**Kick-off: driverless pallet stacker with tiller**

A public health supply agency is tendering for trucks that carry pallets between goods-in, racks and dispatch in its regional stores. It can't staff the night shift. We need a driverless pallet stacker that a storeman can also take over on foot, by its tiller. We plan 200 a year.

- **Load:** 1,400 kg at a load centre of 600 mm, lifted by 1,100 mm at 80 mm/s or more.
- **Pallets:** EN 13698-1, 800 x 1,200 mm, entered at the 800 mm end. The two pockets are 227 mm wide and 100 mm high, on either side of a 145 mm middle block. No bottom board crosses them.
- **Room:** at most 2,200 mm long, 900 mm wide and 2,100 mm high, with a turning radius of 1,850 mm or less. The upper floors allow a truck of 900 kg, unladen.
- **Driving:** at least 1.3 m/s empty; short 5 % ramps fully laden. Floor joints and dips reach 8 mm.
- **Duty:** a 10-hour shift at a mean of 400 W without charging. The truck charges itself in 2.5 hours or less. The stores' 24 V chargers stand beside the lane, with two contact strips 48 mm apart, their middle 250 mm above the floor.
- **Surroundings:** dry halls, 5 to 40 °C, with people on foot everywhere. ISO 3691-4 applies. No wires or lines may be laid in the floor.
- **Tiller:** withstands 400 N at the handle.
- **Upkeep:** the agency's own fitters do the repairs. One fitter with hand tools and a hoist exchanges the battery within 30 minutes, and wheels and seals are changed on site. Wear parts must be standard sizes that can be tendered again.

The factory cost should stay near €22,000 per truck. Processes and suppliers are open.

The designer's answer:

Lengths are in mm. x runs forward from the back of the mast, z up from the floor.

**1. What the load does to the truck**
- The payload weighs 13.7 kN and stands 630 behind x = 0. I allow 800 kg for the truck, so 2,200 kg roll when laden.
- On a 5 % ramp, with 2 % rolling resistance, the wheel must push 2,200 x 9.81 x 0.07 = 1,510 N.
- A shift takes 400 W x 10 h = 4.0 kWh.

**2. Carrying 1,400 kg on a 900 kg truck**
- A counterbalanced truck loses. With an axle 100 ahead of the fork face, the load pulls with 1,400 x 0.7 = 980 kg m. Forks of 1,150 leave 1,050 for the body, so even 900 kg placed wholly at its far end gives 900 x 0.95 = 855 kg m.
- Legs outside an 800 pallet lose too: two legs of 100 make 1,000, over the 900 limit.
- So the legs run under the forks, through the pallet's open pockets, to rollers at x = -890.

**3. Leg and fork in one 100 mm pocket**
- Each fork is an upside-down trough: two S355 bars, 20 thick and 70 deep, with a 6 mm deck between their upper edges. The 126 wide leg fits between them with 7 to spare each side. The lowered fork's top is at 90.
- Forks 180 wide, 570 across, leave 15 outside and about 32 inside in each pocket.
- A bar bends at the heel with 3,434 N x 612 / 16,300 mm³ = 129 MPa. Bar and riser are one plate, so the heel is not a welded corner.
- The legs are boxes of 15 mm plate. With a roller at its full 750 kg, the root bears 7,360 N x 930 / 48,200 mm³ = 142 MPa.

**4. Lifting 1,100 under a 2,100 limit**
- One pair of fixed uprights, 1,590 high, is enough; a telescopic mast would only add cost.
- A ram with the full stroke would stand about 1,250 high when closed, far over the carriage's top at 700. With a stroke of 550 and two leaf chains over pulleys, ram, pulleys and chains stay under 790 while the forks are down.
- The chains double the force. With the carriage at about 130 kg, the ram pushes 30 kN, or 15.3 MPa on a 50 bore. The pack gives 20 MPa, hence 19.6 kN for carriage and load together.
- At 20 MPa the barrel bears 20 x 50 / 13 = 77 MPa. The 35 rod, free over 587, buckles at about 110 kN.
- Each chain pulls 7.5 kN and breaks at 44.5 kN.
- The mast rollers, 387 apart, each take 13.73 kN x 646 / 387 / 2 = 11.5 kN from the payload; they are rated at 48 kN.
- Side rollers are shimmed in the mast, so the welded frames need no machined guide faces.

**5. One wheel that drives and steers**
- Two fixed driven wheels would turn the truck about their own axle and drag the load rollers sideways. One wheel that steers 90 degrees each way turns it about the middle of the load axle.
- **Traction:** the ramp needs 1,510 N x 0.115 m = 174 N m. The 6 N m motor and 24:1 gearing give 135 N m steadily and 320 at peak. The 16 N m brake holds 384 N m at the wheel. The hub's taper carries about 800 N m by friction. The lower pinion bearing sees about 9 kN at peak, an estimate still to be tested.
- **Steering:** with 9 kN on the standing wheel, a 75 wide tyre scrubs with about 0.6 x 9,000 x 0.019 = 103 N m. The 32 N m gearhead and 5.5:1 gear give 176, or about 150 after losses. A four-point slewing ring carries the unit.
- The slewing ring's seat and both pinion units' seats are milled in one set-up after welding, so that heat can't shift the gear centres.

**6. Dips in the floor**
Two rigid castors could lift the drive wheel clear in a dip. Sprung ones rest on a stop and give way above 900 N each (2 springs x 18 mm x 25 N/mm). They rise by 70 x sin 8° = 9.7.

**7. Taking over by hand**
The tiller steers through an angle sensor, so no linkage crosses the drive. A gas spring raises it, and driving is barred while it stands upright or lies flat. Its swivel ends on a welded lug that bears 146 MPa with 400 N at 0.4 m. A clear guard on the tiller's side keeps the operator's hands out of the mast.

**8. Seeing people and the way**
- A safety scanner looks through a slot in the bumper. The slot's ends lie 270 to the side and 14 ahead of it, so it sees 174 degrees. A contact edge runs below.
- A navigation scanner sits above the screen box, looking out at about 1,740, so the floor stays free of wires.
- The safety controller reads the traction and steering encoders, opens two contactors in series and drops the brake.

**9. Energy and moving leads**
- A lithium iron phosphate battery of 25.6 V x 220 Ah holds 5.6 kWh and takes 90 A. Its round cells, 140 long, lie across a housing 170 wide; at about 300 Wh per litre, gaps included, they fill 19 of its 34 litres and leave room for protection board and relay. Lead-acid can't refill in 2.5 hours.
- The motor's five leads make one slack turn round it, and steering winds this up like a clock spring. An energy chain follows the carriage, and steel conduits take leads to the fork tips. The ram's hose stays still; a burst valve sits in its port.

**10. Holding the cost at 200 a year**
The frame is laser-cut plate and sawn mast channel, welded, with no casting patterns or press tools. The drive cover is vacuum formed, since an injection mould that large would not pay. Pump, tank and valves come as one bought pack.

**Making**
- Chassis, carriage, legs: S355 and S235 plate and mast channel, laser cut or sawn, welded, powder coated.
- Gear case: sand-cast iron, bored. Gear tray: milled aluminium. Gears: hobbed; the helical pair and steering pinions are case-hardened.
- Shaft, hub, pulleys, crosshead, ram: turned; the shaft's seats and the ram's rod are ground, its barrel is honed.
- Screen box: folded sheet. Head shell and tiller head: injection moulded.
- Bought: motors, brake, bevel set, bearings, castors, tyre, chains, pack, battery, scanners, controllers.

**Assembly and service**
1. Weld, bore and paint the chassis; fit load rollers and castors.
2. Fit the pack, the loaded controller plate and the tiller.
3. Build and shim the drive unit on a bench, then raise it into the chassis.
4. Lower in the carriage, shim it, and cap the uprights. Fit ram and chains.
5. Lay hose and cables; close deck and guard. Fit bumper, screen box and cover.
6. Slide in the battery from the side. Two screws hold it, behind a door with nine. The shaft seal comes out with only the wheel and its key off.

**Check against the brief**

| Target | Verdict |
|---|---|
| 1,400 kg at 600 mm | Met by calculation for a standing load: 129 MPa at the heel and 142 at the leg root, where S355 yields at about 345; heel and leg-root peaks (about 190 and 210 MPa estimated) to be tested, and the fatigue life of the welds there to be worked out before release |
| Lift 1,100 mm | Not shown: the upper stop allows exactly 1,100, as long as the chains are kept adjusted, but the limit switch trips about 5 earlier, and tolerances and chain stretch take more; ram stroke, uprights and switch height must gain a margin |
| 80 mm/s | To be tested; 95 expected |
| Pallet pockets | Met, 10 mm free above the forks |
| 2,200 x 900 x 2,100 mm | Met: 1,955 x 803 x 1,843; about 2,025 long with the tiller lowered |
| Turning radius 1,850 mm | Met: 774 + 890 = 1,664; about 1,735 with the tiller lowered |
| 900 kg | Met: 800 |
| 1.3 m/s | Met with the bumper ahead: 3,000 rpm / 24 gives 1.5; missed forks first, at 0.3 |
| 5 % ramp | Torque met, 174 N m of the 320 at peak; the length of ramp that the motor's heating allows is still to be calculated; the crest takes 17 of the 20 mm under the lowered forks |
| 8 mm dips | To be tested under load: the castors must rise by up to 8.7 and can by 9.7, which leaves 1 for the drive tyre to flatten and wear; so three shims of 1 lie over each castor, taken out one by one as it wears, and the tyre is changed once they are used up; a single shim of 3, taken out after 1 of wear, would leave the castors 2 off the floor |
| 10 h shift | Met by calculation: 5.6 kWh new for 4.0, and 4.5 after losing 20 %; 180 Ah would hold 4.6 and miss it after losing 13 % |
| Charging in 2.5 h | 2.4 h at 90 A, or 1.7 after a shift; to be tested, and the agency to be asked whether its chargers give 90 A |
| Charger strips | Height and spacing met: two shoes, 48 mm apart at 250 mm; straight on the side plate they would end 9 mm inside the side guards, and a flat-faced charger would meet the guards first, so a 20 mm packing plate brings them 11 mm out past the guards; their reach is to be tested |
| 400 N on the tiller | Met at the stop lug, 146 MPa of S235's 235; its weld and the whole tiller to be tested |
| ISO 3691-4 | Missed until people behind and beside the truck are detected; the rest to be tested |
| No wires in the floor | Met |
| Dry halls, 5 to 40 °C | To be tested: charging at 5 °C, and the heat of motors, drives and screen box at 40 °C |
| Battery in 30 minutes | To be tested |
| Wheels and seals on site, standard wear parts | Standard sizes met; the changes, from below with the truck raised, to be tested |
| €22,000 | Not costed, so a priced parts list is needed before release; served by welded plate, fixed mast, formed cover and bought pack |

Weak spots: the safety scanner doesn't see behind, so the truck keeps to 0.3 m/s forks first. Even that can crush someone: further safety scanners must cover the sides and the way behind, which could also allow 1.3 m/s there. Their places and their view past a pallet are to be worked out. The fork tips sag by about 6 mm under full load, an estimate. Ramps take more than the motor's steady torque, so they must stay short.

Open points, not yet in the model that follows:
- Scanners for sides and back: they hold up its release.
- A margin on the lift: longer ram stroke, taller uprights and a higher limit switch.

design.py (build123d, millimetres) builds the pieces and their assembly, and ends with product, the parts list, where each made piece names the folder of its shop programs. Its other words: bodies: what moves as one, the first standing still; joins: how the copies of a body hold; joints: a tree, each at 0 in the pose drawn; holds_by: the pair that keeps a setting, or hand, or load; stops: copies that meet at the end of a range; loops: pins that close a linkage; couples: gears, screws, belts and cables; rolls: how it runs on the floor; springs: their two ends; cables: drawn only; order: each copy with the way it comes from, and how far; show: about six seconds of the product at work; along: threaded on before the wire is fixed; carries: the load of its use; yearly: how many are made in a year; spec: the ratings, loads, sizes and flows of such a product; drives: what moves each axis; tools: tool points with their payload; unit: two parts of one bought reducer or screw. Part 1 of 6:

FILE: design.py
"""Driverless pallet stacker with tiller: 1,400 kg, 1,100 mm of lift, 24 V."""

import functools
import math
from itertools import accumulate

from build123d import *


UP, DOWN, FRONT, BACK, FAR, NEAR = (0, 0, 1), (0, 0, -1), (1, 0, 0), (-1, 0, 0), (0, 1, 0), (0, -1, 0)
SIDES = (-1, 1)  # near, far
PITCH = {3: 0.5, 4: 0.7, 5: 0.8, 6: 1, 8: 1.25, 10: 1.5, 12: 1.75, 16: 2}
CLEAR = {3: 3.4, 4: 4.5, 5: 5.5, 6: 6.6, 8: 9, 10: 11, 12: 13.5, 16: 17.5}
E_CLIPS = {10: (8, 16, 1), 16: (12, 23, 1.3)}  # DIN 6799: groove, outside, thickness
CIRCLIPS = {14: (13.4, 1), 20: (19, 1.2), 25: (23.9, 1.2), 35: (33, 1.5)}  # DIN 471: groove, thickness
KEYS = {14: (5, 5, 3), 19: (6, 6, 3.5), 20: (6, 6, 3.5), 35: (10, 8, 5), 42: (12, 8, 5)}  # DIN 6885: width, height, depth in the shaft
PANEL_THREAD, PANEL_HOLE = 22, 22.5  # IEC 60947-5-1 panel devices, M22 x 1.5
PORT_D, PORT_PITCH = 16.66, 1.337  # G3/8
DRAFT, SHUT_OFF = 1.5, 3  # degrees, on moulded pieces
TIGHT = 0.02  # interference of a bearing's seat
DRIVEN = 0.08
SLIDING = 0.02  # play of a cup that has shims behind it
SHIM = 1  # a pack of 0.3 to 1.7, chosen at fitting
LEAD_IN = 1  # chamfer at the mouth of a bore
SMALL_WAY, LARGE_WAY = 26, 44  # holes for cable bushes
SLANT = math.tan(math.radians(DRAFT))

# Chassis
GROUND = 25
MAST_Y, MAST_D, MAST_W, MAST_T, MAST_TOP = 355, 111, 60, 16, 1590
MAST_X = MAST_D / 2
CAP_T, CAP_SCREWS = 10, [(s * (MAST_D - MAST_T) / 2, MAST_W / 2) for s in SIDES]
LAMP_Z = 1533
PANE_Y, PANE_Z0, PANE_Z1, PANE_T = 325, 787, 1308, 4  # clear mast guard
PANE_HOLE, PANE_SCREW_Y, PANE_SCREW_Z, PANE_WASHER_T = 12, 310, (820, 1050, 1280), 1.6
SIDE_T, SIDE_TOP = 6, 748
BODY_Y = MAST_Y + SIDE_T
SIDE_EDGE = [(305, SIDE_TOP), (380, 741), (445, 723), (495, 686), (524, 642), (598, 428), (640, 182)]
SIDE_END = 615
WALL_T = 10
BAY_X = MAST_D + WALL_T
CROSS_Z0, CROSS_Z1 = 1345, 1570
DUCT_W, DUCT_D, DUCT_T, DUCT_Z0, DUCT_Z1 = 40, 20, 2, 800, 1280
DUCT_X, DUCT_Y = MAST_D - DUCT_D / 2, MAST_Y - MAST_W - DUCT_W / 2
TIE_W, TIE_T = 130, 15  # the beam behind the roots of the legs
FLOOR_Z, FLOOR_NOSE, FLOOR_HOLE = 165, 705, 350
FLOOR_TOP = FLOOR_Z + WALL_T
PLATE_Z, PLATE_T, PLATE_TAIL, PLATE_NOSE, PLATE_HOLE = 330, 15, 280, 640, 200
PLATE_TOP = PLATE_Z + PLATE_T
SPLIT_X, SPLIT_T = 303, 6  # the wall between battery and drive bay
BAY_Y, BAY_T, BAY_TOP = 200, 8, 740
BAY_WAY, BAY_SLOT, LOW_WAY, STEER_WAY = (385, 680), (130, 70), (590, 250), (576, 480)  # cable windows
BAY_NOTCH_W, BAY_NOTCH_H = 60, 12  # over each inner castor screw
BRIDGE_NOSE, BRIDGE_TOP = 470, BAY_TOP + WALL_T
DECK_TOP, DECK_T, DECK_R, DECK_X0, DECK_X1 = 785, 2, 30, 113, 296
RAIL_Y, RAIL_W, RAIL_H, RAIL_T, DECK_SCREWS = 314, 22, 12, 6, (150, 262)
HUMP = [(MAST_Y, SIDE_TOP), (335, 770, 30), (300, 783, 60), (225, 789, 30), (165, 821, 40)]  # the cover's section at its open end
PLATE_W, PLATE_H, RATING_AT = 96, 106, (362, 530)
GUARD_X0, GUARD_X1, GUARD_W, GUARD_H, GUARD_Z, GUARD_MITRE = 35, 255, 35, 80, 95, 30
GUARD_SCREWS, POST_X, SHELF_Z, SHELF_T, SHELF_L = (150, 220), 52, 180, 6, 115

# Legs and passive wheels
FORK_Y = 195
LEG_W, LEG_T, LEG_TOP, STRIP_T, STRIP_END, GUSSET_X = 126, 15, 74, 15, -840, 40
REST_X, REST_L, REST_RAMP = (-740, -110), 40, 20  # the humps on which the lowered forks lie
ROLLER_X, ROLLER_D, ROLLER_W, AXLE_D, AXLE_SHIM = -890, 80, 93, 20, 1.2
CASTOR_X, CASTOR_Y, CASTOR_D, CASTOR_W, CASTOR_TRAIL, CASTOR_PLATE, CASTOR_HOLES, SHIM_T = 535, 256, 115, 55, 32, 130, 108, 1
CASTOR_SHIMS = 3  # over each castor, taken out one by one as the drive tyre wears
CASTOR_TOP = FLOOR_Z - CASTOR_SHIMS * SHIM_T
CASTOR_PLATE_T, CASTOR_AXLE, SWING_L, SWING_RANGE, SWING_T = 8, 16, 70, 8, 5  # the wheel can rise by 10
COIL_Y, COIL_D, COIL_WIRE, COIL_Z0, COIL_Z1 = 54, 26, 4, 70, 134

# Carriage and lift
LIFT, PAYLOAD, LOAD_CENTRE = 1100, 1400, 600
FORK_L, FORK_W, FORK_H, FORK_T, FORK_R, FORK_TOP, FORK_ROOT = 1150, 180, 70, 6, 14, 90, 20
NOSE_L, NOSE_W, NOSE_DROP = 110, 70, 12
NOSE_RIB_T, NOSE_RIB_L, NOSE_RIB_ANGLE, NOSE_RIB_TIP = 10, 143, 22, 6
HEEL_X, HEEL_T, HEEL_TOP, HEEL_R = -18, 12, 700, 25
BAR_T, BAR_KNEE, BAR_TIP, BAR_END, SENSOR_X = 20, -300, 50, -1035, -1000
FORK_Z, REST_Z = FORK_TOP - FORK_H, FORK_TOP - FORK_T
CHEEK_Y, RIB_Y = FORK_Y + FORK_W / 2, FORK_Y - FORK_W / 2
GUIDE_D, GUIDE_W, STUB_D, STUB_L, STUB_SPIGOT = 77.7, 23, 35, 14, 30
GUIDE_Z = (64, MAST_TOP - LIFT - GUIDE_D / 2)  # at full lift the upper roller meets the upright's cap
STUB_END, OUTER_RISER, INNER_RISER, BEAM_Z, BEAM_T, BEAM_WAIST = STUB_L + GUIDE_W + 5, 85, 70, 405, 20, 4
SIDE_ROLLER_Z, SIDE_ROLLER_D, SIDE_ROLLER_W, SIDE_STUD, SIDE_PLAY = (150, 372), 35, 18, 16, 0.2  # stud track roller KR 35
SIDE_ROLLER_Y, EAR_X, EAR_T, EAR_H, EAR_PITCH = MAST_Y - MAST_T - SIDE_ROLLER_D / 2 - SIDE_PLAY, 47, 20, 48, 30
EAR_SHIM, EAR_SHIM_L = 2, 82  # a pack of 0 to 4, chosen in the mast
SENSOR_Z, PALLET_SENSOR, LOOM_X, LOOM_Z = 53, (-88, 106), 10, 230  # the pallet sensor faces the cross board of an EN 13698-1 pallet
TIE_MOUNTS = [(s * 40, LOOM_Z) for s in SIDES]
CONDUIT_D, CONDUIT_WALL, CONDUIT_R, CONDUIT_TOP, CONDUIT_END = 8, 1.5, 20, 130, (-958, 21)
CONDUIT_Y, CONDUIT_SWERVE, SWERVE_X, SWERVE_ANGLE = 28, 57, -790, 25  # it runs between the leg's humps, then passes beside the load roller
TRACK_X, TRACK_W, TRACK_H, TRACK_R, TRACK_BOTTOM = 88, 20, 10, 38, 150  # the energy chain between bulkhead and carriage
TRACK_END_Z, TRACK_END_H, TRACK_END_PITCH, LUG_T = (715, 200), 22, 26, 6  # its fixed and its moving end
TAB_Y, TAB_X, WIRE_X, WIRE_BOX_Z = 190, 92, 80, 298
TOP_SWITCH_GAP, TOP_SWITCH_L = 2, 45  # the switch's face is set this far off the carriage beam's tongue
TOP_SWITCH_X = TAB_X + TOP_SWITCH_GAP
BORE, BARREL_D, ROD_D, FOOT_T = 50, 63, 35, 20
BARE_ROD_D = ROD_D - 0.08  # as ground; its chrome brings it to the f7 that an ISO 3547 bush runs on
RAM_Z, BASE_H, SPIGOT_H, PORT_Z = GROUND + FOOT_T, 30, 5, 14
PISTON_Z, PISTON_H, STROKE = RAM_Z + BASE_H + SPIGOT_H, 36, LIFT / 2
GLAND_L, GLAND_CAP, GLAND_THREAD, GLAND_THREAD_L, ROD_THREAD, ROD_THREAD_L = 39, 8, 55, 16, 14, 18
MOUTH_D, MOUTH_L, MOUTH_ANGLE, VENT_DROP = 53.4, 25, 20, 21  # the piston's seal passes thread and breather untouched, and enters by a cone
ROD_BUSH, ROD_WIPER, WEAR_RING = (ROD_D, 39, 20), (ROD_D, 43, 5), (47, BORE, 9.7)  # bore, outside, width
BARREL_TOP = PISTON_Z + PISTON_H + STROKE + GLAND_L
WELD_LAND, BASE_BEVEL, BARREL_BEVEL = 1, 2.5, 4  # a 60 degree groove, welded through onto the base's spigot
HEAD_Z, HEAD_D, HEAD_SEAT, HEAD_SPOT, JOURNAL_D = 742, 56, 21, 12, 35
ROD_SPIGOT, ROD_SPIGOT_L, ROD_GROOVE = 22, 17, (19, 4, 13)  # the groove for the crosshead's set screw: diameter, from, to
CHAIN_Y, CHAIN_PITCH, CHAIN_LINKS, CHAIN_H = 62, 12.7, 65, 12  # leaf chain ISO 4347 LH0844: 19.6 over its pins, 44.5 kN
TREAD_D, FLANGE_D, GROOVE_W, PULLEY_W = 68, 86, 22, 30  # ISO 4347 asks for 63.5, 85.2 and 20.6 at least
CHAIN_R = (TREAD_D + CHAIN_H) / 2
BRACKET_Z, ANCHOR_T, CLEVIS_H, CLEVIS_PIN, ANCHOR_L = 580, 20, 30, 23, 65
ANCHOR_Z = FORK_TOP - ANCHOR_T
# Each anchor stands this far off its plate, and is drawn down as the chain wears.
TAKE_UP = (2 * (HEAD_Z - ANCHOR_T - CLEVIS_PIN) - BRACKET_Z - ANCHOR_Z + math.pi * CHAIN_R - CHAIN_LINKS * CHAIN_PITCH) / 2

# Drive unit
DRIVE_X, WHEEL_D, WHEEL_W, RIM_D, HUB_Y0, HUB_Y1 = 450, 230, 75, 190, -46, 6
AXLE_Z = WHEEL_D / 2
TAPER, TAPER_Y, DRAW_UP, PULLER_PCD = 0.1, 8, 2, 96  # the hub is drawn onto a 1:10 taper, which begins at the seal's track
HELIX_M, HELIX_ANGLE, MOTOR_TEETH, WHEEL_TEETH, HELIX_Z, HELIX_W = 1.5, 15, 20, 80, 268, 20
BEVEL_Y = HELIX_M * (MOTOR_TEETH + WHEEL_TEETH) / 2 / math.cos(math.radians(HELIX_ANGLE))
BEVEL_M, BEVEL_TEETH, CROWN_TEETH, CROWN_WEB, CROWN_Y1, CROWN_BORE, CROWN_PRESS = 3, 7, 42, 91, 103, 42, 0.04
CASE_R, CASE_Y0, CASE_Y1, CASE_TOP, CASE_DRAFT, CASE_FLOOR, CASE_ROOM, BOSS_D, BOSS_Y = 88, 42, 118, 240, 1.5, 55, 132, 106, 12
REGISTER_D, REGISTER_L, LID_T, LID_PCD, PLUG_R = 138, 10, 10, 157, 54
# Taper roller bearings 30208, 30206, 32005 and 30204: bore, outside, overall width, width of the cone, width of the cup
INNER_TAPER, OUTER_TAPER, HEAD_TAPER, NECK_TAPER = (40, 80, 19.75, 18, 16), (30, 62, 17.25, 16, 14), (25, 47, 15, 15, 11.5), (20, 47, 15.25, 14, 12)
OIL_SEAL, SEAL_LIP, CAGE_ROOM, NECK_NUT = (38, 62, 7), 54, (70, 3), (20, 32, 6)  # DIN 3760; DIN 981 KM4
INNER_Y, OUTER_Y = 26, CASE_Y1 - REGISTER_L
B6204, B6005 = (20, 47, 14), (25, 47, 12)
CROWN_Y0, END_PLATE_D, END_PLATE_T = INNER_Y + INNER_TAPER[2], 56, 14
# The bevel pinion's bearings stand back to back in a cartridge; these are the heights of their cups' backs.
PINION_SHOULDER = 183
LOWER_CUP_Z, UPPER_CUP_Z = PINION_SHOULDER + HEAD_TAPER[2], HELIX_Z - HELIX_W / 2 - NECK_TAPER[2]
CARTRIDGE_D, CARTRIDGE_BORE, CARTRIDGE_FLANGE, CARTRIDGE_FLATS, CARTRIDGE_T, CARTRIDGE_SCREWS = 56, 41, 96, 57, 7, [(s * 39, 0) for s in SIDES]
CARTRIDGE_Z0, CARTRIDGE_Z1, FLANGE_Z = LOWER_CUP_Z - HEAD_TAPER[4], UPPER_CUP_Z + NECK_TAPER[4], CASE_TOP + SHIM
THROAT_D, OIL_WAY_X, OIL_WAY_D = 48, 54, 10
TRAY_H, TRAY_FLOOR, TRAY_Y0, CHAMBER_D, NOOK_D, TRAY_THROAT = 46, 10, -86, 135, 44, (120, 59, 20)
QUIET_ROOM, QUIET_FLOOR, RETURN_D = (-70, 70, -76, -37, 12), 7, 5  # behind a wall from the gears; it takes up the oil's growth
LEVEL_AT, RETURN_AT = (50, 268), (0, 253)  # x, z of the tray's plugs; the oil stands up to the level plug, 6 up the helical gears
BREATHER_AT, BREATHER_RISER = (61, -61), 14
CASE_BOLTS = [(s * 76, y) for s in SIDES for y in (58, 104)]
CASE_DOWELS = [(s * 76, 81) for s in SIDES]
TRAY_BOLTS = [(s * 74, -22) for s in SIDES]
STEER_M, STEER_TEETH, PINION_TEETH, STEER_W, PINION_W, STEER_RANGE = 3, 110, 20, 20, 24, 90
GEAR_Z = CASE_TOP + TRAY_H
GEAR_SEAT, BOLT_SEAT = 18, 7  # floors of the recess and of the counterbores
GEAR_TOP = GEAR_Z + GEAR_SEAT
SLEW_ID, SLEW_MID, SLEW_OD, SLEW_H, SLEW_STEP, SLEW_PCD_IN, SLEW_PCD_OUT = 196, 243, 290, 24, 4, 218, 268
PINION_R, PINION_ANGLE, GEARHEAD_D, GEARHEAD_PCD, GEARHEAD_W = STEER_M * (STEER_TEETH + PINION_TEETH) / 2, 50, 70, 82, 80
STOP_R, STOP_ANGLE = 153, 83
MOTOR_Z, MOTOR_D, MOTOR_L, MOTOR_PILOT, MOTOR_PCD, MOTOR_FLANGE = GEAR_TOP, 150, 226, 80, 170, 12
BRAKE_Z, BRAKE_D, BRAKE_H, BRAKE_PCD = MOTOR_Z + MOTOR_L, 102, 45, 88
ENCODER_H, COLLAR_H, COLLAR_WALL, ROTOR_END = 24, 8, 4, 14  # both hollow-shaft encoders have a collar with a set screw
MOTOR_LEADS = [(9, 568), (9, 579), (9, 590), (5, 600), (5, 608)]  # three phases, brake, encoder: diameter and height in their clamps
CLAMP_SCREWS_Z, CLAMP_W, CLAMP_H, CLAMP_BITE, LEAD_POST_R, LEAD_POST_T, LEAD_POST_FOOT = (555, 619), 16, 15, 0.4, 65, 12, 10
LEAD_POST_SCREWS = [(LEAD_POST_T / 2 - LEAD_POST_R, s * 20) for s in SIDES]

# Tiller
TILLER_X, PIVOT_Z, LEAN, TILLER_RANGE = 400, 900, 5, 85
NECK_D, NECK_TOP, NECK_PCD, RIM_H, YOKE_Z, YOKE_T = 62, 815, 84, 13, 832, 10
NECK_FOOT, COLUMN_END, COLLAR_D = BAY_TOP + 2, BAY_TOP - ENCODER_H - COLLAR_H, 31
LUG_L, LUG_W, LUG_H, RAISED_SCREWS = 16, 12, 15, [(-21, 7.5), (-21, 19.5)]
LOWERED_X, LOWERED_H, LOWERED_SCREWS, SWITCH_FOOT = 65, 40, [(76, 19), (86, 19)], 7
YOKE_X0, YOKE_X1, YOKE_R, CHEEK_T = -52, 88, 42, 12
ARM_W, ARM_T, ARM_L, ARM_SCREWS = 60, 4, 262, (232, 250)
YOKE_Y, HINGE_D, HUB_D = ARM_W / 2 + 1, 16, 26
STRUT_FOOT, STRUT_TOP, SLEEVE_D = (50, -37), 195, 14
GRIP_Z, GRIP_LEAN, GRIP_WALL, LOOP_D, WELL_SEAT = 222, 9, 3, 26, 4.5
GRIP_ROWS = [(-6, 38, -39, 37), (40, 46, -47, 35), (85, 58, -39, 32), (140, 63, -32, 28), (190, 56, -26, 25)]  # along, half width, back, front
LOOP = [(30, 12), (150, 48, 70), (176, 120, 34), (48, 116)]
SPINE_T, SPINE_SCREWS, LOOP_SCREWS = 6, [(s * 40, 84) for s in SIDES], [(s * 140, 119) for s in SIDES]
GRIP_SCREWS = SPINE_SCREWS + LOOP_SCREWS
THROTTLE_Y, KEYPAD_Y, BELLY_TRAVEL = 160, 112, 3
BELLY_RODS = [(s * 30, 0) for s in SIDES]

# Drive cover and bumper
COVER_X0, COVER_Y, COVER_Z0, COVER_T, COVER_SLOT = 305, 352, 180, 4, 72
# Rows up the cover: x, z at its edge; x, z on its middle; height and half width of the raised panel; how flat the crown is.
COVER_ROWS = [(642, 150, 718, 150, 0, 250, 0), (640, 190, 715, 190, 0, 250, 0), (637, 232, 712, 236, 0, 250, 0), (632, 256, 701, 262, 0, 250, 0),
              (612, 370, 683, 380, 2, 240, 0), (586, 470, 662, 490, 5, 220, 0), (551, 575, 637, 600, 9, 200, 0.1),
              (524, 640, 614, 683, 12, 185, 0.25),
              (499, 680, 586, 741, 15, 175, 0.5), (465, 711, 546, 777, 20, 170, 0.8), (422, 730, 490, 789, 27, 170, 1),
              (360, 742, 400, 791, 31, 170, 1), (270, 747, 270, 793, 36, 170, 1)]
CROWN = [(358, -0.17, -0.2), (352, 0, 0), (343, 0.17, 0.27), (328, 0.33, 0.55), (305, 0.47, 0.76), (275, 0.59, 0.87), (240, 0.7, 0.93),
         (205, 0.78, 0.97),
         (170, 0.86, 1), (130, 0.92, 1), (70, 0.98, 1), (0, 1, 1)]  # y, share of the rise on the front and on the top
PAD_H, WASHER_H = 5, 3
COVER_SCREWS, COVER_STOP, COVER_KEY, INSET_Z, INSET_W, INSET_H = [(345, s * 100) for s in SIDES], (478, 125), (492, -120), 588, 70, 36
INSET_SOCKET, INSET_LEAD_RISE = 28, 125  # the infrared port's socket lies this deep, in the top of its stem
BUMPER_X0, BUMPER_NOSE, BUMPER_R, CORNER_R, BUMPER_T, BUMPER_Z0 = 572, 758, 800, 90, 4, 28
BUMPER_Y = BODY_Y + BUMPER_T
SLOT_Z0, SLOT_Z1, SLOT_Y, LEDGE_X0, LEDGE_NOSE = 80, 122, 270, 622, 690
BUMPER_SCREWS, EDGE_H, EDGE_T, EDGE_ANGLES, EDGE_LEAD = [(590, 98), (590, 148)], 46, 16, (-18, -6, 6, 18), 12
BUMPER_STOP = (596, 188)  # this screw's head keeps the band from riding up on a kerb
PEG_Y, PEG_D, PEG_H, PEG_WALL = 150, 16, 14, 2
SCANNER_X, SCANNER_SCREWS = 697, [(668, s * 36) for s in SIDES]

# Screen box and sensor head
BOX_X1, BOX_Y, BOX_Z0, BOX_Z1, BOX_R, BOX_T, LID_THICK, BACK_T, PANEL_T = 290, 290, 1310, 1578, 40, 2, 4, 6, 1.5
BOX_H, BOX_MID = BOX_Z1 - BOX_Z0, (BOX_Z0 + BOX_Z1) / 2
BOX_BOLTS = [(s * 130, z) for s in SIDES for z in (1362, 1552)]
PANEL_H, FRONT_W, FLANK_W, FLANK_X, PANEL_EDGE, PANEL_LAP = 244, 492, 132, 182, 9, 18
FLANK_DEVICES = {"lamp": (203, LAMP_Z), "upper": (170, 1481), "lower": (170, 1424), "stop": (200, 1373)}
BEZEL_W, BEZEL_H, BEZEL_T, SCREEN_W, SCREEN_H, SCREEN_DROP, SCREEN_SCREWS = 226, 188, 4, 172, 100, 8, (200, 128)
COMPUTER_AT, SAFETY_AT, BOARD_AT, BOARD_W, BOARD_H, BOARD_HOLES, HARNESS_AT = (-125, 1450), (40, 1450), (160, 1440), 110, 80, (100, 70), (268, 1331)
STANDOFF_L, BUSH_D, CLINCH_D = 12, 12, 5.4
BOARD_PLUGS = {"near lamps": (-33, 31), "far lamps": (-11, 31), "beacon": (11, 31), "spot": (33, 31), "mode": (-30, -31), "limit": (-6, -31),
               "bus": (28, -31)}
TOWER_Y, TOWER_H, TOWER_X0, TOWER_X1, SHELL_T = 102, 200, 113, 303, 3
ROOF_AT, ROOF_SLOPE, CREASE_Z = (TOWER_X1, 0, 136), 22, 174
# The head's facets on its far half: a point, and the bearing and elevation of the way it faces.
TOWER_FACETS = [((0, 0, TOWER_H), 0, 90), ((TOWER_X0, 0, 0), 180, 9), ((141, 0, CREASE_Z), 180, 38), ((0, TOWER_Y, 0), 90, DRAFT),
                ((0, 97.5, CREASE_Z), 90, 18), ((TOWER_X1, 0, 0), 0, DRAFT)]
NOSE_FACETS = [(ROOF_AT, 0, 90 - ROOF_SLOPE), ((394, 0, 99), 0, 35), ((392, 100, 72), 52, 39), ((250, TOWER_Y, 0), 110, 10), ((340, 122, 58), 78, 20),
               ((345, 122, 0), 78, DRAFT), ((409, 92, 0), 42, DRAFT),
               ((200, 0, 0), 180, DRAFT), ((409, 0, 0), 0, SHUT_OFF)]  # the front stands upright
WINDOW_Y, WINDOW_Z0, WINDOW_Z1, ARCH = 84, 140, 189, [(66, -1), (26, 38, 8)]
HATCH_AT, HATCH_W, HATCH_H, FOOT_Y, SHELL_SCREWS = (208, 78), 84, 112, 118, [(x, s * 111) for x in (135, 220) for s in SIDES]
NAV_X, STAND_H, STAND_W, STAND_Y, STAND_T, TONGUE_Y, TONGUE_WAY, BEACON_X = 252, 72, 70, 56, 3, 46, 308, 236
TILT_AT, TILT_ANGLE, SPOT_AT, SPOT_ANGLE, ANTENNA_AT, LEAD_AT = (378, 52), 35, (440, 122), 40, (250, 158), (135, 140)

# Side bays
PACK_X, PACK_Z, PACK_HOLES, PACK_W, PACK_D, PACK_COIL_Y = 455, 457, 82, 240, 135, 25
HOSE_X, HOSE_Y = 319, -300
FLOOR_WAY = (650, 95)
BATTERY_X, BATTERY_W, BATTERY_D, BATTERY_H = (BAY_X + SPLIT_X - SPLIT_T) / 2, 596, 170, 335
BATTERY_TOP, BATTERY_LUG = PLATE_TOP + BATTERY_H, 8
BATTERY_FOOT, BATTERY_FOOT_T, BATTERY_PITCH, BATTERY_HOLE, BATTERY_PLAY = 35, 6, 120, 16, 4  # the play is left over the near foot and behind it
BATTERY_SCREWS, BATTERY_WASHER = [(BATTERY_X + s * BATTERY_PITCH / 2, BATTERY_W / 2 + 20) for s in SIDES], (8.4, 28, 5)
PLUG_W, PLUG_D, PLUG_Z0, PLUG_Z1 = 76, 36, 410, 520  # on the battery's far end, behind the door; it is pulled upward
HARNESS_WAY, POWER_WAY, POWER_SLOT = (255, 748), (322, 660), (84, 44)
ISOLATOR_AT, ISOLATOR_D, ISOLATOR_DEPTH, ISOLATOR_PITCH, ISOLATOR_FLANGE = (385, 694), 50, 36, 54, 5
MOUNT_T, MOUNT_Y = 10, BAY_Y + BAY_T
MOUNTED = {"traction": ((392, 300), (120, 170)), "steering": ((508, 290), (0, 130)), "busbar": ((388, 613), (0, 36)),
           "first contactor": ((418, 540), (0, 72)), "second contactor": ((350, 540), (0, 72)), "fuse": ((497, 540), (0, 44)),
           "pump fuse": ((490, 480), (96, 0)), "converter": ((372, 445), (0, 72)), "terminals": ((490, 440), (100, 0)),
           "control fuse": ((484, 604), (0, 44)), "steering fuse": ((505, 388), (44, 0))}  # middle, screw pitch
STUD_PITCH, STUD_L, FUSE_PITCH, STUD_RISE = 28, 16, 50, 57  # M8 studs, for lugs 22 wide; the controller's stand that far over its middle
CONTROLLER_D, CONTACTOR_D, BUSBAR_D, PUMP_FUSE_D = 66, 60, 30, 34  # the main fuse's face is level with the contactors'
LINK_PITCH, LINK_W, LINK_T = 40, 20, 4
# The far side plate has a window for the battery and one for the electrics, under one door, and the charging contacts below the battery's
BATTERY_WINDOW = (BAY_X, SPLIT_X - SPLIT_T, PLATE_TOP - 6, 728)
BAY_WINDOW = [(322, 205), (560, 205), (560, 480), (503, 635), (322, 635)]
DOOR_EDGE = [(100, 320), (300, 320), (300, 185), (580, 185), (580, 484), (517, 655), (318, 655), (318, 745), (100, 745)]
DOOR_T, DOOR_SCREWS = 3, [(135, 737), (282, 737), (110, 530), (135, 329), (311, 195), (570, 195), (570, 480), (509, 645), (311, 500)]
CHARGER_AT, CHARGER_W, CHARGER_H, CHARGER_D, CHARGER_FLANGE, CHARGER_PITCH = (208, 250), 90, 80, 60, 6, (116, 84)
PACKING_T = 20  # between side plate and charging collector
HORN_AT = (-275, 640)


def at(x, y, z, way=UP, spin=0):
    """A place whose z points that way."""
    return Location(Plane((x, y, z), x_dir=FAR if abs(way[0]) > 0.99 else Vector(FRONT) - Vector(way) * way[0], z_dir=way)) * Rot(0, 0, spin)


def polar(radius, angle):
    return radius * math.cos(math.radians(angle)), radius * math.sin(math.radians(angle))


def circle_of(diameter, count, start=0):
    return [polar(diameter / 2, start + 360 * k / count) for k in range(count)]


def grid(width, height, middle=(0, 0)):
    """The corners of a rectangle, or the ends of a line."""
    return sorted({(middle[0] + a * width / 2, middle[1] + b * height / 2) for a in SIDES for b in SIDES})


def mirrored(half):
    """The corners of an outline, from those on its +x side."""
    return [*half, *((-c[0], *c[1:]) for c in reversed(half))]


def outline(*corners, on=Plane.XY):
    """A sketch through corners (x, y), or (x, y, radius)."""
    turn = sum(a[0] * b[1] - a[1] * b[0] for a, b in zip(corners, corners[1:] + corners[:1]))
    with BuildSketch(on) as sketch:
        Polygon(*[c[:2] for c in (corners if turn > 0 else corners[::-1])], align=None)
        for x, y, radius in (c for c in corners if len(c) > 2):
            fillet(sketch.vertices().sort_by_distance((x, y, 0))[0], radius)
    return sketch.sketch


def oblong(x0, x1, y0, y1, radius=0, on=Plane.XY):
    return outline(*[(x, y, radius) if radius else (x, y) for x, y in ((x0, y0), (x1, y0), (x1, y1), (x0, y1))], on=on)


def half_section(*corners):
    """The section of a turned piece through corners (r, z), or (r, z, chamfer)."""
    points = []
    for before, corner, after in zip(corners[-1:] + corners[:-1], corners, corners[1:] + corners[:1]):
        here = Vector(*corner[:2])
        points += [tuple(here + (Vector(*other[:2]) - here).normalized() * corner[2])[:2]
                   for other in (before, after)] if len(corner) > 2 else [corner]
    return outline(*points, on=Plane.XZ)


def ring_section(bore, outside, z0, z1, edge=0):
    return half_section(*[(d / 2, z, edge) if edge and d else (d / 2, z) for d, z in ((bore, z0), (outside, z0), (outside, z1), (bore, z1))])


def groove_section(shaft, z, way=1):
    """A DIN 471 groove from z on."""
    bottom, thick = CIRCLIPS[shaft]
    return ring_section(bottom, shaft + 2, z, z + way * (thick + 0.1))


def keyseat(shaft, length, z):
    """The outline of a DIN 6885 keyseat on the +x side of a shaft, at its floor."""
    with BuildSketch(Plane.YZ.offset(shaft / 2 - KEYS[shaft][2])) as sketch:
        with Locations((0, z)):
            SlotOverall(length, KEYS[shaft][0], rotation=90)
    return sketch.sketch


def keyway_top(shaft):
    return shaft / 2 + KEYS[shaft][1] - KEYS[shaft][2] + 0.3


def keyed_bore(shaft):
    with BuildSketch() as sketch:
        Circle(shaft / 2)
        Rectangle(keyway_top(shaft), KEYS[shaft][0], align=(Align.MIN, Align.CENTER))
    return sketch.sketch


def holes(diameter, places, depth=None):
    with Locations(*places):
        Hole(diameter / 2, depth)


def blind_taps(size, places, depth):
    """Threads of that depth, drilled three pitches further."""
    holes(size, places, depth)
    holes(round(size - PITCH[size] + 0.01, 1), places, depth + 3 * PITCH[size])


def lead_ins(diameter, places, size=LEAD_IN):
    with Locations(*places):
        Cone(diameter / 2, diameter / 2 + size, size, align=(Align.CENTER, Align.CENTER, Align.MAX), mode=Mode.SUBTRACT)


def gear_outline(module, teeth, helix=0):
    """Involute teeth of 20 degrees, the first one on +x."""
    lean = math.cos(math.radians(helix))
    pitch, pressure = module * teeth / 2 / lean, math.atan(math.tan(math.radians(20)) / lean)
    base, root, tip = pitch * math.cos(pressure), pitch - 1.25 * module, pitch + module

    def half(radius):
        roll = math.acos(min(base / radius, 1))
        return math.degrees((math.pi * pitch / teeth - BACKLASH * module) / 2 / pitch + math.tan(pressure) - pressure - math.tan(roll) + roll)

    low = max(base, root)
    edges = []
    for k in range(teeth):
        turn = 360 * k / teeth
        for s in SIDES:
            edges.append(Edge.make_three_point_arc(*(polar(r, turn + s * half(r)) for r in (low, (low + tip) / 2, tip))))
            if low > root:
                edges.append(Edge.make_line(polar(low, turn + s * half(low)), polar(root, turn + s * half(low))))
        edges.append(Edge.make_three_point_arc(*(polar(tip, turn + s * half(tip)) for s in (-1, 0, 1))))
        edges.append(Edge.make_line(polar(root, turn + half(low)), polar(root, turn + 360 / teeth - half(low))))
    return Face(Wire(edges))


BACKLASH = 0.05  # of the module, on each gear


def twist(teeth, width):
    """Degrees by which a helical gear's teeth wind over that width."""
    return math.degrees(2 * width * math.sin(math.radians(HELIX_ANGLE)) / (HELIX_M * teeth))


def eased(rows, run, count):
    """Rows at even steps, on curves that pass through the given ones and never overshoot them."""
    rates = [[(v - u) / (q - p) for u, v in zip(a, b)] for a, b, p, q in zip(rows, rows[1:], run, run[1:])]
    slopes = [rates[0], *([2 * p * q / (p + q) if p * q > 0 else 0 for p, q in zip(a, b)] for a, b in zip(rates, rates[1:])), rates[-1]]
    out = []
    for i in range(count):
        s = run[-1] * i / (count - 1)
        k = max(0, min(sum(s > a for a in run) - 1, len(rows) - 2))
        h = run[k + 1] - run[k]
        t = (s - run[k]) / h
        out.append([(1 + 2 * t) * (1 - t) ** 2 * a + t * (1 - t) ** 2 * h * p + t * t * (3 - 2 * t) * b + t * t * (t - 1) * h * q for a, b, p,
                    q in zip(rows[k], rows[k + 1], slopes[k], slopes[k + 1])])
    return out


# ---------------------------------------------------------------- chassis

def make_upright():
    """Both flanges are tapped for the mast guard, so that it serves either side."""
    with BuildPart() as upright:
        extrude(oblong(-MAST_X, MAST_X, 0, MAST_W), MAST_TOP - GROUND)
        extrude(oblong(MAST_T - MAST_X, MAST_X - MAST_T, MAST_T, MAST_W), MAST_TOP - GROUND, mode=Mode.SUBTRACT)
        blind_taps(6, [(*p, MAST_TOP - GROUND) for p in CAP_SCREWS], 12)
        holes(PANEL_THREAD, [at(0, 0, LAMP_Z - GROUND, NEAR)], MAST_T)
        blind_taps(6, [at(s * MAST_X, MAST_Y - PANE_SCREW_Y, z - GROUND, (s, 0, 0)) for s in SIDES for z in PANE_SCREW_Z], 9)
    return upright.part


def make_upright_cap():
    with BuildPart() as cap:
        extrude(oblong(-MAST_X, MAST_X, 0, MAST_W, 3), CAP_T)
        holes(CLEAR[6], CAP_SCREWS)
    return cap.part


PANE_SCREWS = [(s * PANE_SCREW_Y, z) for s in SIDES for z in PANE_SCREW_Z]


def make_mast_guard():
    """Keeps the operator's hands from chains, pulleys and carriage; its wide holes let it grow with heat."""
    with BuildPart() as pane:
        extrude(oblong(-PANE_Y, PANE_Y, PANE_Z0, PANE_Z1, 6), PANE_T)
        holes(PANE_HOLE, PANE_SCREWS)
    return pane.part


def make_crossmember():
    with BuildPart() as plate:
        extrude(oblong(MAST_W - MAST_Y, MAST_Y - MAST_W, CROSS_Z0, CROSS_Z1), WALL_T)
        holes(CLEAR[6], BOX_BOLTS)
        holes(12, [TOP_SWITCH_AT])  # M12 x 1
        holes(20, LAMP_WAYS)
    return plate.part


TOP_SWITCH_AT = (TAB_Y, BEAM_Z + BEAM_T - 5 + LIFT)
LAMP_WAYS = [(s * 250, LAMP_Z) for s in SIDES]


def make_cable_duct():
    with BuildPart() as duct:
        extrude(oblong(-DUCT_D / 2, DUCT_D / 2, -DUCT_W / 2, DUCT_W / 2, 2 * DUCT_T), DUCT_Z1 - DUCT_Z0)
        extrude(oblong(DUCT_T - DUCT_D / 2, DUCT_D / 2 - DUCT_T, DUCT_T - DUCT_W / 2, DUCT_W / 2 - DUCT_T, DUCT_T), DUCT_Z1 - DUCT_Z0,
                mode=Mode.SUBTRACT)
    return duct.part


TRACK_Y = [s * TRACK_R - FORK_Y for s in SIDES]
TRACK_SCREWS = [grid(TRACK_END_PITCH, 0, p) for p in zip(TRACK_Y, TRACK_END_Z)]  # on the bulkhead, on the carriage's lug
MAST_WAYS = [(y, HARNESS_WAY[1]) for y in (TRACK_Y[0], FORK_Y)]


def make_bulkhead():
    with BuildPart() as plate:
        extrude(outline(*mirrored([(MAST_Y, GROUND), (MAST_Y, DECK_TOP - DECK_T - 1, DECK_R)])), WALL_T)
        holes(32, [(0, RAM_Z + PORT_Z)])
        holes(LARGE_WAY, [(HARNESS_AT[0], HARNESS_WAY[1])])
        holes(SMALL_WAY, MAST_WAYS)
        holes(CLEAR[6], grid(50, 0, (TAB_Y, WIRE_BOX_Z)))
        holes(4, TRACK_SCREWS[0])
    return plate.part


def make_tie_beam():
    """Takes the pull of the legs' lower edges across to the uprights and side plates."""
    with BuildPart() as beam:
        extrude(oblong(BAY_X, BAY_X + TIE_W, -MAST_Y, MAST_Y), TIE_T)
    return beam.part


def make_side_plate():
    with BuildPart() as plate:
        with BuildSketch():
            with BuildLine():
                Polyline(SIDE_EDGE[-1], (SIDE_END, SIDE_EDGE[-1][1]), (SIDE_END, GROUND), (0, GROUND), (0, SIDE_TOP), SIDE_EDGE[0])
                for k in (0, 2, 4):
                    ThreePointArc(*SIDE_EDGE[k:k + 3])
            make_face()
        extrude(amount=SIDE_T, dir=UP)
        holes(CLEAR[10], BUMPER_SCREWS)
        holes(8, [BUMPER_STOP])
        holes(CLEAR[10], [(x, GUARD_Z) for x in GUARD_SCREWS])
    return plate.part


CHARGER_SCREWS, ISOLATOR_SCREWS = grid(*CHARGER_PITCH, CHARGER_AT), grid(ISOLATOR_PITCH, ISOLATOR_PITCH, ISOLATOR_AT)


def make_service_plate():
    """The far side plate."""
    with BuildPart() as plate:
        add(make_side_plate())
        with BuildSketch():
            add(oblong(*BATTERY_WINDOW, 6))
            add(outline(*[(*corner, 15) for corner in BAY_WINDOW]))
            with Locations(CHARGER_AT):
                RectangleRounded(CHARGER_W + 2, CHARGER_H + 2, 6)
        extrude(amount=SIDE_T, mode=Mode.SUBTRACT)
        holes(ISOLATOR_D + 2, [ISOLATOR_AT])
        holes(5, DOOR_SCREWS + ISOLATOR_SCREWS)
        holes(6, CHARGER_SCREWS)
    return plate.part


def make_collector_packing():
    """Brings the charging collector's shoes out past the side guards."""
    w, h = CHARGER_PITCH
    with BuildPart() as packing:
        extrude(oblong(-w / 2 - 10, w / 2 + 10, -h / 2 - 10, h / 2 + 10, 8), PACKING_T)
        extrude(oblong(-CHARGER_W / 2 - 1, CHARGER_W / 2 + 1, -CHARGER_H / 2 - 1, CHARGER_H / 2 + 1, 6), PACKING_T, mode=Mode.SUBTRACT)
        holes(CLEAR[6], grid(w, h))
    return packing.part


def make_service_door():
    with BuildPart() as door:
        extrude(outline(*[(*corner, 6) for corner in DOOR_EDGE]), DOOR_T)
        holes(CLEAR[5], DOOR_SCREWS)
    return door.part


def make_battery_tab():
    """Two stand on the shelf; the battery's near foot slides into their jaws. Drawn in y and z."""
    stop, jaw, mouth = -BATTERY_W / 2 - BATTERY_FOOT - BATTERY_PLAY, PLATE_TOP + BATTERY_FOOT_T + BATTERY_PLAY, -BATTERY_W / 2 - 10
    with BuildPart() as tab:
        extrude(outline((-MAST_Y, PLATE_TOP), (stop, PLATE_TOP), (stop, jaw, 2), (mouth - 8, jaw), (mouth, jaw + 4), (mouth, jaw + 20, 8),
                        (-MAST_Y, jaw + 20)), WALL_T)
    return tab.part


def make_bumper_nut_plate():
    """Welded inside the side plate."""
    (x, low), (_, high) = BUMPER_SCREWS
    with BuildPart() as plate:
        extrude(oblong(x - 15, x + 15, low - 15, high + 12, 4), WALL_T)
        holes(10, BUMPER_SCREWS)
    return plate.part


CASTOR_SCREWS = [p for s in SIDES for p in grid(CASTOR_HOLES, CASTOR_HOLES, (CASTOR_X, s * CASTOR_Y))]


def make_floor_plate():
    with BuildPart() as plate:
        with BuildSketch():
            add(oblong(BAY_X, FLOOR_NOSE + 1, -MAST_Y, MAST_Y))
            with Locations((FLOOR_NOSE - BUMPER_R, 0)):
                Circle(BUMPER_R, mode=Mode.INTERSECT)
        extrude(amount=WALL_T)
        holes(FLOOR_HOLE, [(DRIVE_X, 0)])
        holes(GEARHEAD_D + 10, PINION_PLACES)  # lets the boring head up to the drive plate
        holes(8, CASTOR_SCREWS)
        holes(CLEAR[5], SCANNER_SCREWS)
        holes(SMALL_WAY, [FLOOR_WAY])
        holes(LARGE_WAY, [(HOSE_X, HOSE_Y)])  # passes the hose's union nuts
    return plate.part


PINION_PLACES = [(DRIVE_X + x, y) for x, y in (polar(PINION_R, s * PINION_ANGLE) for s in SIDES)]  # encoder, motor
GEARHEAD_SCREWS = [[(x + a, y + b) for a, b in circle_of(GEARHEAD_PCD, 4, 45)] for x, y in PINION_PLACES]
SLEW_SCREWS = [(DRIVE_X + x, y) for x, y in circle_of(SLEW_PCD_OUT, 8, 22.5)]
STOP_PINS = [(DRIVE_X + x, y) for x, y in (polar(STOP_R, s * STOP_ANGLE) for s in SIDES)]
CLAMP_HOLES = [(325, s * 170) for s in SIDES] + [(620, s * 60) for s in SIDES]
SLEW_SEAT = GEAR_TOP + SLEW_STEP + SLEW_H - PLATE_Z


def make_battery_shelf():
    with BuildPart() as shelf:
        extrude(oblong(BAY_X, SPLIT_X, -MAST_Y, MAST_Y), PLATE_T)
        extrude(oblong(PLATE_TAIL, SPLIT_X, -BAY_Y, BAY_Y), PLATE_T, mode=Mode.SUBTRACT)
        holes(8, BATTERY_SCREWS)
    return shelf.part


def make_drive_plate():
    """Its seats and holes are cut in the welded chassis."""
    with BuildPart() as plate:
        extrude(oblong(PLATE_TAIL, PLATE_NOSE, -BAY_Y, BAY_Y), PLATE_T)
        holes(PLATE_HOLE, [(DRIVE_X, 0)])
        holes(SLEW_OD + 0.1, [at(DRIVE_X, 0, 0, DOWN)], SLEW_SEAT)
        lead_ins(SLEW_OD + 0.1, [at(DRIVE_X, 0, 0, DOWN)])
        holes(GEARHEAD_D, PINION_PLACES)
        lead_ins(GEARHEAD_D, [(*p, PLATE_T) for p in PINION_PLACES])
        holes(CLEAR[8], SLEW_SCREWS + CLAMP_HOLES)
        holes(5, GEARHEAD_SCREWS[0] + GEARHEAD_SCREWS[1])
        holes(10, STOP_PINS)
    return plate.part


PACK_BOLTS, PLATE_BOLTS = grid(PACK_HOLES, 0, (PACK_X, PACK_Z)), grid(170, 110, (435, 460))


def make_bay_wall():
    """The notches in its foot keep wall and seam off the castors' threads in the floor plate."""
    with BuildPart() as wall:
        extrude(outline((SPLIT_X, FLOOR_TOP), (PLATE_NOSE + 10, FLOOR_TOP), (PLATE_NOSE + 10, PLATE_TOP + 15, 20), (560, 640, 100),
                        (BRIDGE_NOSE + 25, BAY_TOP, 20), (SPLIT_X, BAY_TOP)), BAY_T)
        with BuildSketch():
            with Locations(BAY_WAY):
                SlotOverall(*BAY_SLOT)
            with Locations(*grid(CASTOR_HOLES, 0, (CASTOR_X, FLOOR_TOP))):
                SlotOverall(BAY_NOTCH_W, 2 * BAY_NOTCH_H)
        extrude(amount=BAY_T, mode=Mode.SUBTRACT)
        holes(LARGE_WAY, [LOW_WAY])
        holes(SMALL_WAY, [STEER_WAY])
        holes(CLEAR[6], PLATE_BOLTS)
        holes(CLEAR[10], PACK_BOLTS)
    return wall.part


def make_battery_wall():
    with BuildPart() as wall:
        extrude(outline(*mirrored([(MAST_Y, PLATE_TOP), *HUMP])), SPLIT_T)
        with BuildSketch():
            with Locations(Pos(HARNESS_WAY), Pos(POWER_WAY) * Rot(0, 0, 90)):
                SlotOverall(*POWER_SLOT)
        extrude(amount=SPLIT_T, mode=Mode.SUBTRACT)
        holes(5, [HORN_AT, *((0, z) for z in CLAMP_SCREWS_Z)])
    return wall.part


NECK_SCREWS = [(TILLER_X + x, y) for x, y in circle_of(NECK_PCD, 4, 45)]
ANGLE_SCREWS = grid(0, 80, (TILLER_X, 0))


def make_tiller_bridge():
    with BuildPart() as bridge:
        extrude(oblong(SPLIT_X, BRIDGE_NOSE, -BAY_Y - 2, BAY_Y + 2), WALL_T)
        holes(NECK_D + 0.4, [(TILLER_X, 0)])
        holes(6, NECK_SCREWS)
        holes(4, ANGLE_SCREWS)
        holes(CLEAR[6], COVER_SCREWS)
    return bridge.part


def make_slot_filler():
    with BuildPart() as filler:
        extrude(oblong(SPLIT_X, TILLER_X - NECK_D / 2 - 23, 3 - COVER_SLOT / 2, COVER_SLOT / 2 - 3), RAIL_T)
    return filler.part


def make_deck_rail():
    with BuildPart() as rail:
        extrude(oblong(BAY_X, SPLIT_X - SPLIT_T, -RAIL_W / 2, RAIL_W / 2), RAIL_H)
        holes(6, [(x, 0) for x in DECK_SCREWS])
    return rail.part


def make_leg_bar():
    """Its gusset ends level with the floor plate, which takes the push."""
    rests = [corner for x in reversed(REST_X) for corner in ((x + REST_L / 2 + REST_RAMP, LEG_TOP, 30), (x + REST_L / 2, REST_Z),
                                                             (x - REST_L / 2, REST_Z), (x - REST_L / 2 - REST_RAMP, LEG_TOP, 30))]
    with BuildPart() as bar:
        with BuildSketch():
            add(outline((MAST_D, GROUND), (MAST_D, FLOOR_TOP), (MAST_D - 20, FLOOR_TOP), (GUSSET_X, LEG_TOP, 75), *rests,
                        (ROLLER_X - 25, LEG_TOP, 30), (ROLLER_X - 55, 50, 8), (ROLLER_X - 55, GROUND + 5, 8),
                        (ROLLER_X, GROUND - 13, 60), (ROLLER_X + 55, GROUND, 60)))
        extrude(amount=LEG_T)
        holes(AXLE_D, [(ROLLER_X, ROLLER_D / 2)])
        holes(6, [at(ROLLER_X, LEG_TOP, LEG_T / 2, FAR)], LEG_TOP - ROLLER_D / 2)
    return bar.part


def make_leg_strip():
    with BuildPart() as strip:
        extrude(oblong(STRIP_END, MAST_D, LEG_T - LEG_W / 2, LEG_W / 2 - LEG_T), STRIP_T)
    return strip.part


def make_ram_foot():
    reach = FORK_Y - LEG_W / 2
    with BuildPart() as foot:
        extrude(outline(*[(x, y, *r) for y, x, *r in mirrored([(reach, MAST_X), (reach, -15), (38, -15, 8), (24, -35, 8)])]), FOOT_T)
        with Locations(at(0, 0, 0, DOWN)):
            CounterSinkHole(CLEAR[8] / 2, 9, counter_sink_angle=90)
    return foot.part


def make_ram_bracket():
    with BuildPart() as bracket:
        with BuildSketch():
            Circle(BARREL_D / 2 + 14)
            add(outline(*[(x, y, *r) for y, x, *r in mirrored([(CHAIN_Y + 22, MAST_X), (CHAIN_Y + 22, 20, 8), (30, 0)])]))
        extrude(amount=ANCHOR_T)
        holes(BARREL_D + 0.6, [(0, 0)])
        holes(CLEAR[12], grid(0, 2 * CHAIN_Y, (CHAIN_R, 0)))
    return bracket.part


def make_guard_shelf():
    with BuildPart() as shelf:
        extrude(outline((0, 0), (SHELF_L, 0), (SHELF_L - 12, GUARD_W, 8), (0, GUARD_W, 8)), SHELF_T)
        holes(CLEAR[10], [(POST_X, GUARD_W / 2)])
    return shelf.part


def make_side_guard():
    """Lies along x; its +y face bears on the side plate. Turned over, it serves the far side."""
    slant = GUARD_W / 2 * math.tan(math.radians(GUARD_MITRE))
    with BuildPart() as guard:
        extrude(outline((GUARD_X0, -GUARD_W / 2), (GUARD_X1 - slant, -GUARD_W / 2), (GUARD_X1 + slant, GUARD_W / 2), (GUARD_X0, GUARD_W / 2)),
                GUARD_H / 2, both=True)
        blind_taps(10, [at(x, GUARD_W / 2, 0, FAR) for x in GUARD_SCREWS] + [at(POST_X, 0, s * GUARD_H / 2, (0, 0, s)) for s in SIDES], 21)
    return guard.part


def make_sleeve(bore, outside, length):
    with BuildPart() as sleeve:
        revolve(ring_section(bore, outside, 0, length, 0.3), Axis.Z)
    return sleeve.part


def make_guard_post():
    return make_sleeve(CLEAR[10], 16, SHELF_Z - GUARD_Z - GUARD_H / 2)


def make_rating_plate():
    with BuildPart() as plate:
        extrude(oblong(-PLATE_W / 2, PLATE_W / 2, -PLATE_H / 2, PLATE_H / 2, 3), PANEL_T)
    return plate.part


def make_roller_axle():
    grip = LEG_W / 2 + 0.2
    with BuildPart() as axle:
        revolve(ring_section(0, AXLE_D - 0.02, -grip - 4, grip + 4, 0.8), Axis.Z)
        for s in SIDES:
            revolve(groove_section(AXLE_D, s * grip, s), Axis.Z, mode=Mode.SUBTRACT)
    return axle.part

def make_roller_tube():
    return make_sleeve(AXLE_D + 0.2, 27, ROLLER_W - 2 * B6204[2])


def make_castor_shim():
    with BuildPart() as shim:
        extrude(oblong(-CASTOR_PLATE / 2, CASTOR_PLATE / 2, -CASTOR_PLATE / 2, CASTOR_PLATE / 2, 10), SHIM_T)
        holes(CLEAR[8], grid(CASTOR_HOLES, CASTOR_HOLES))
    return shim.part


# ---------------------------------------------------------------- carriage and ram

def channel_section(width, depth, thick, radius, on):
    """A folded U about x = 0, its back on y = 0 and its legs toward -y."""
    w = width / 2
    return outline((w, -depth), (w, 0, radius + thick), (-w, 0, radius + thick), (-w, -depth), (thick - w, -depth), (thick - w, -thick, radius),
                   (w - thick, -thick, radius), (w - thick, -depth), on=on)


NOSE_BEND = HEEL_X - HEEL_T - FORK_L + NOSE_L + 2


def make_fork():
    """The deck between a fork's two bars, and its nose, which tapers from the full width. The top face is at z = 0."""
    w, deck, bend = FORK_W / 2, FORK_W / 2 - BAR_T, NOSE_BEND
    half = [(deck - 35, HEEL_X + 6, 25), (deck - 4, FORK_ROOT), (deck, FORK_ROOT), (deck, BAR_END), (w, BAR_END), (w, bend)]
    knee = Axis((bend, 0, -FORK_T - FORK_R), FAR)
    with BuildPart() as fork:
        extrude(outline(*[(x, y, *r) for y, x, *r in mirrored(half)]), FORK_T, dir=DOWN)
        revolve(oblong(-w, w, -FORK_T, 0, on=Plane.YZ.offset(bend)), knee.reverse(), NOSE_DROP)
        slope = Plane(Pos(knee.position) * Rot(0, -NOSE_DROP, 0) * Pos(0, 0, FORK_R))
        extrude(outline((0, -w), (0, w), (-NOSE_L, NOSE_W / 2, 30), (-NOSE_L, -NOSE_W / 2, 30), on=slope), FORK_T)
    return fork.part


def make_nose_rib():
    """Carries a fork bar on to the tip, under the nose. Drawn along it from the bar's end, with the deck's underside at y = 0."""
    along, across = polar(1, NOSE_RIB_ANGLE)
    knee = (BAR_END - NOSE_BEND + FORK_R * math.tan(math.radians(NOSE_DROP / 2)) - NOSE_RIB_T * across) / along
    drop = (NOSE_RIB_L - knee) * along * math.tan(math.radians(NOSE_DROP))
    with BuildPart() as rib:
        extrude(outline((0, 0), (knee, 0, 2 * FORK_R), (NOSE_RIB_L, -drop), (NOSE_RIB_L, -drop - NOSE_RIB_TIP, 3), (0, FORK_T - BAR_TIP)), NOSE_RIB_T)
    return rib.part


CONDUIT_Z = REST_Z - CONDUIT_D / 2
SWERVE_END = SWERVE_X - (CONDUIT_SWERVE - CONDUIT_Y) / math.tan(math.radians(SWERVE_ANGLE))
CONDUIT_WAY = [(LOOM_X, CONDUIT_Y, CONDUIT_TOP), *((x, y, CONDUIT_Z) for x, y in (
    (LOOM_X, CONDUIT_Y), (SWERVE_X, CONDUIT_Y), (SWERVE_END, CONDUIT_SWERVE), (CONDUIT_END[0], CONDUIT_SWERVE), CONDUIT_END))]


def make_fork_conduit():
    """Stitch welded under the deck, it carries the tip sensor's lead past leg and load roller; y = 0 is the fork's middle."""
    with BuildPart() as conduit:
        with BuildLine() as path:
            FilletPolyline(*CONDUIT_WAY, radius=CONDUIT_R)
        with BuildSketch(Plane(CONDUIT_WAY[0])):
            Circle(CONDUIT_D / 2)
            Circle(CONDUIT_D / 2 - CONDUIT_WALL, mode=Mode.SUBTRACT)
        sweep(path=path.line)
    return conduit.part


def fork_bar_outline(*riser):
    """Blade and riser are one piece of plate, with a round heel between them."""
    return outline((HEEL_X, FORK_TOP, HEEL_R), (BAR_END, FORK_TOP), (BAR_END, FORK_TOP - BAR_TIP), (BAR_KNEE, FORK_Z), *riser)


EAR_SCREWS = [p for z in SIDE_ROLLER_Z for p in grid(0, EAR_PITCH, (EAR_X + EAR_T / 2, z))]


def make_outer_fork_bar():
    with BuildPart() as bar:
        extrude(fork_bar_outline((OUTER_RISER, FORK_Z, 15), (OUTER_RISER, GUIDE_Z[1] + 25, 25), (HEEL_X + 15, HEEL_TOP - 20),
                                 (HEEL_X, HEEL_TOP - 20)), BAR_T)
        holes(STUB_SPIGOT + 0.3, [(MAST_X, z) for z in GUIDE_Z])
        holes(CLEAR[8], EAR_SCREWS)
    return bar.part


def make_inner_fork_bar():
    with BuildPart() as bar:
        extrude(fork_bar_outline((32, FORK_Z, 10), (32, RAM_Z + 5, 10), (INNER_RISER, FORK_TOP, 30), (INNER_RISER, BEAM_Z), (HEEL_X, BEAM_Z)), BAR_T)
        holes(SMALL_WAY, [(LOOM_X, LOOM_Z)])
    return bar.part
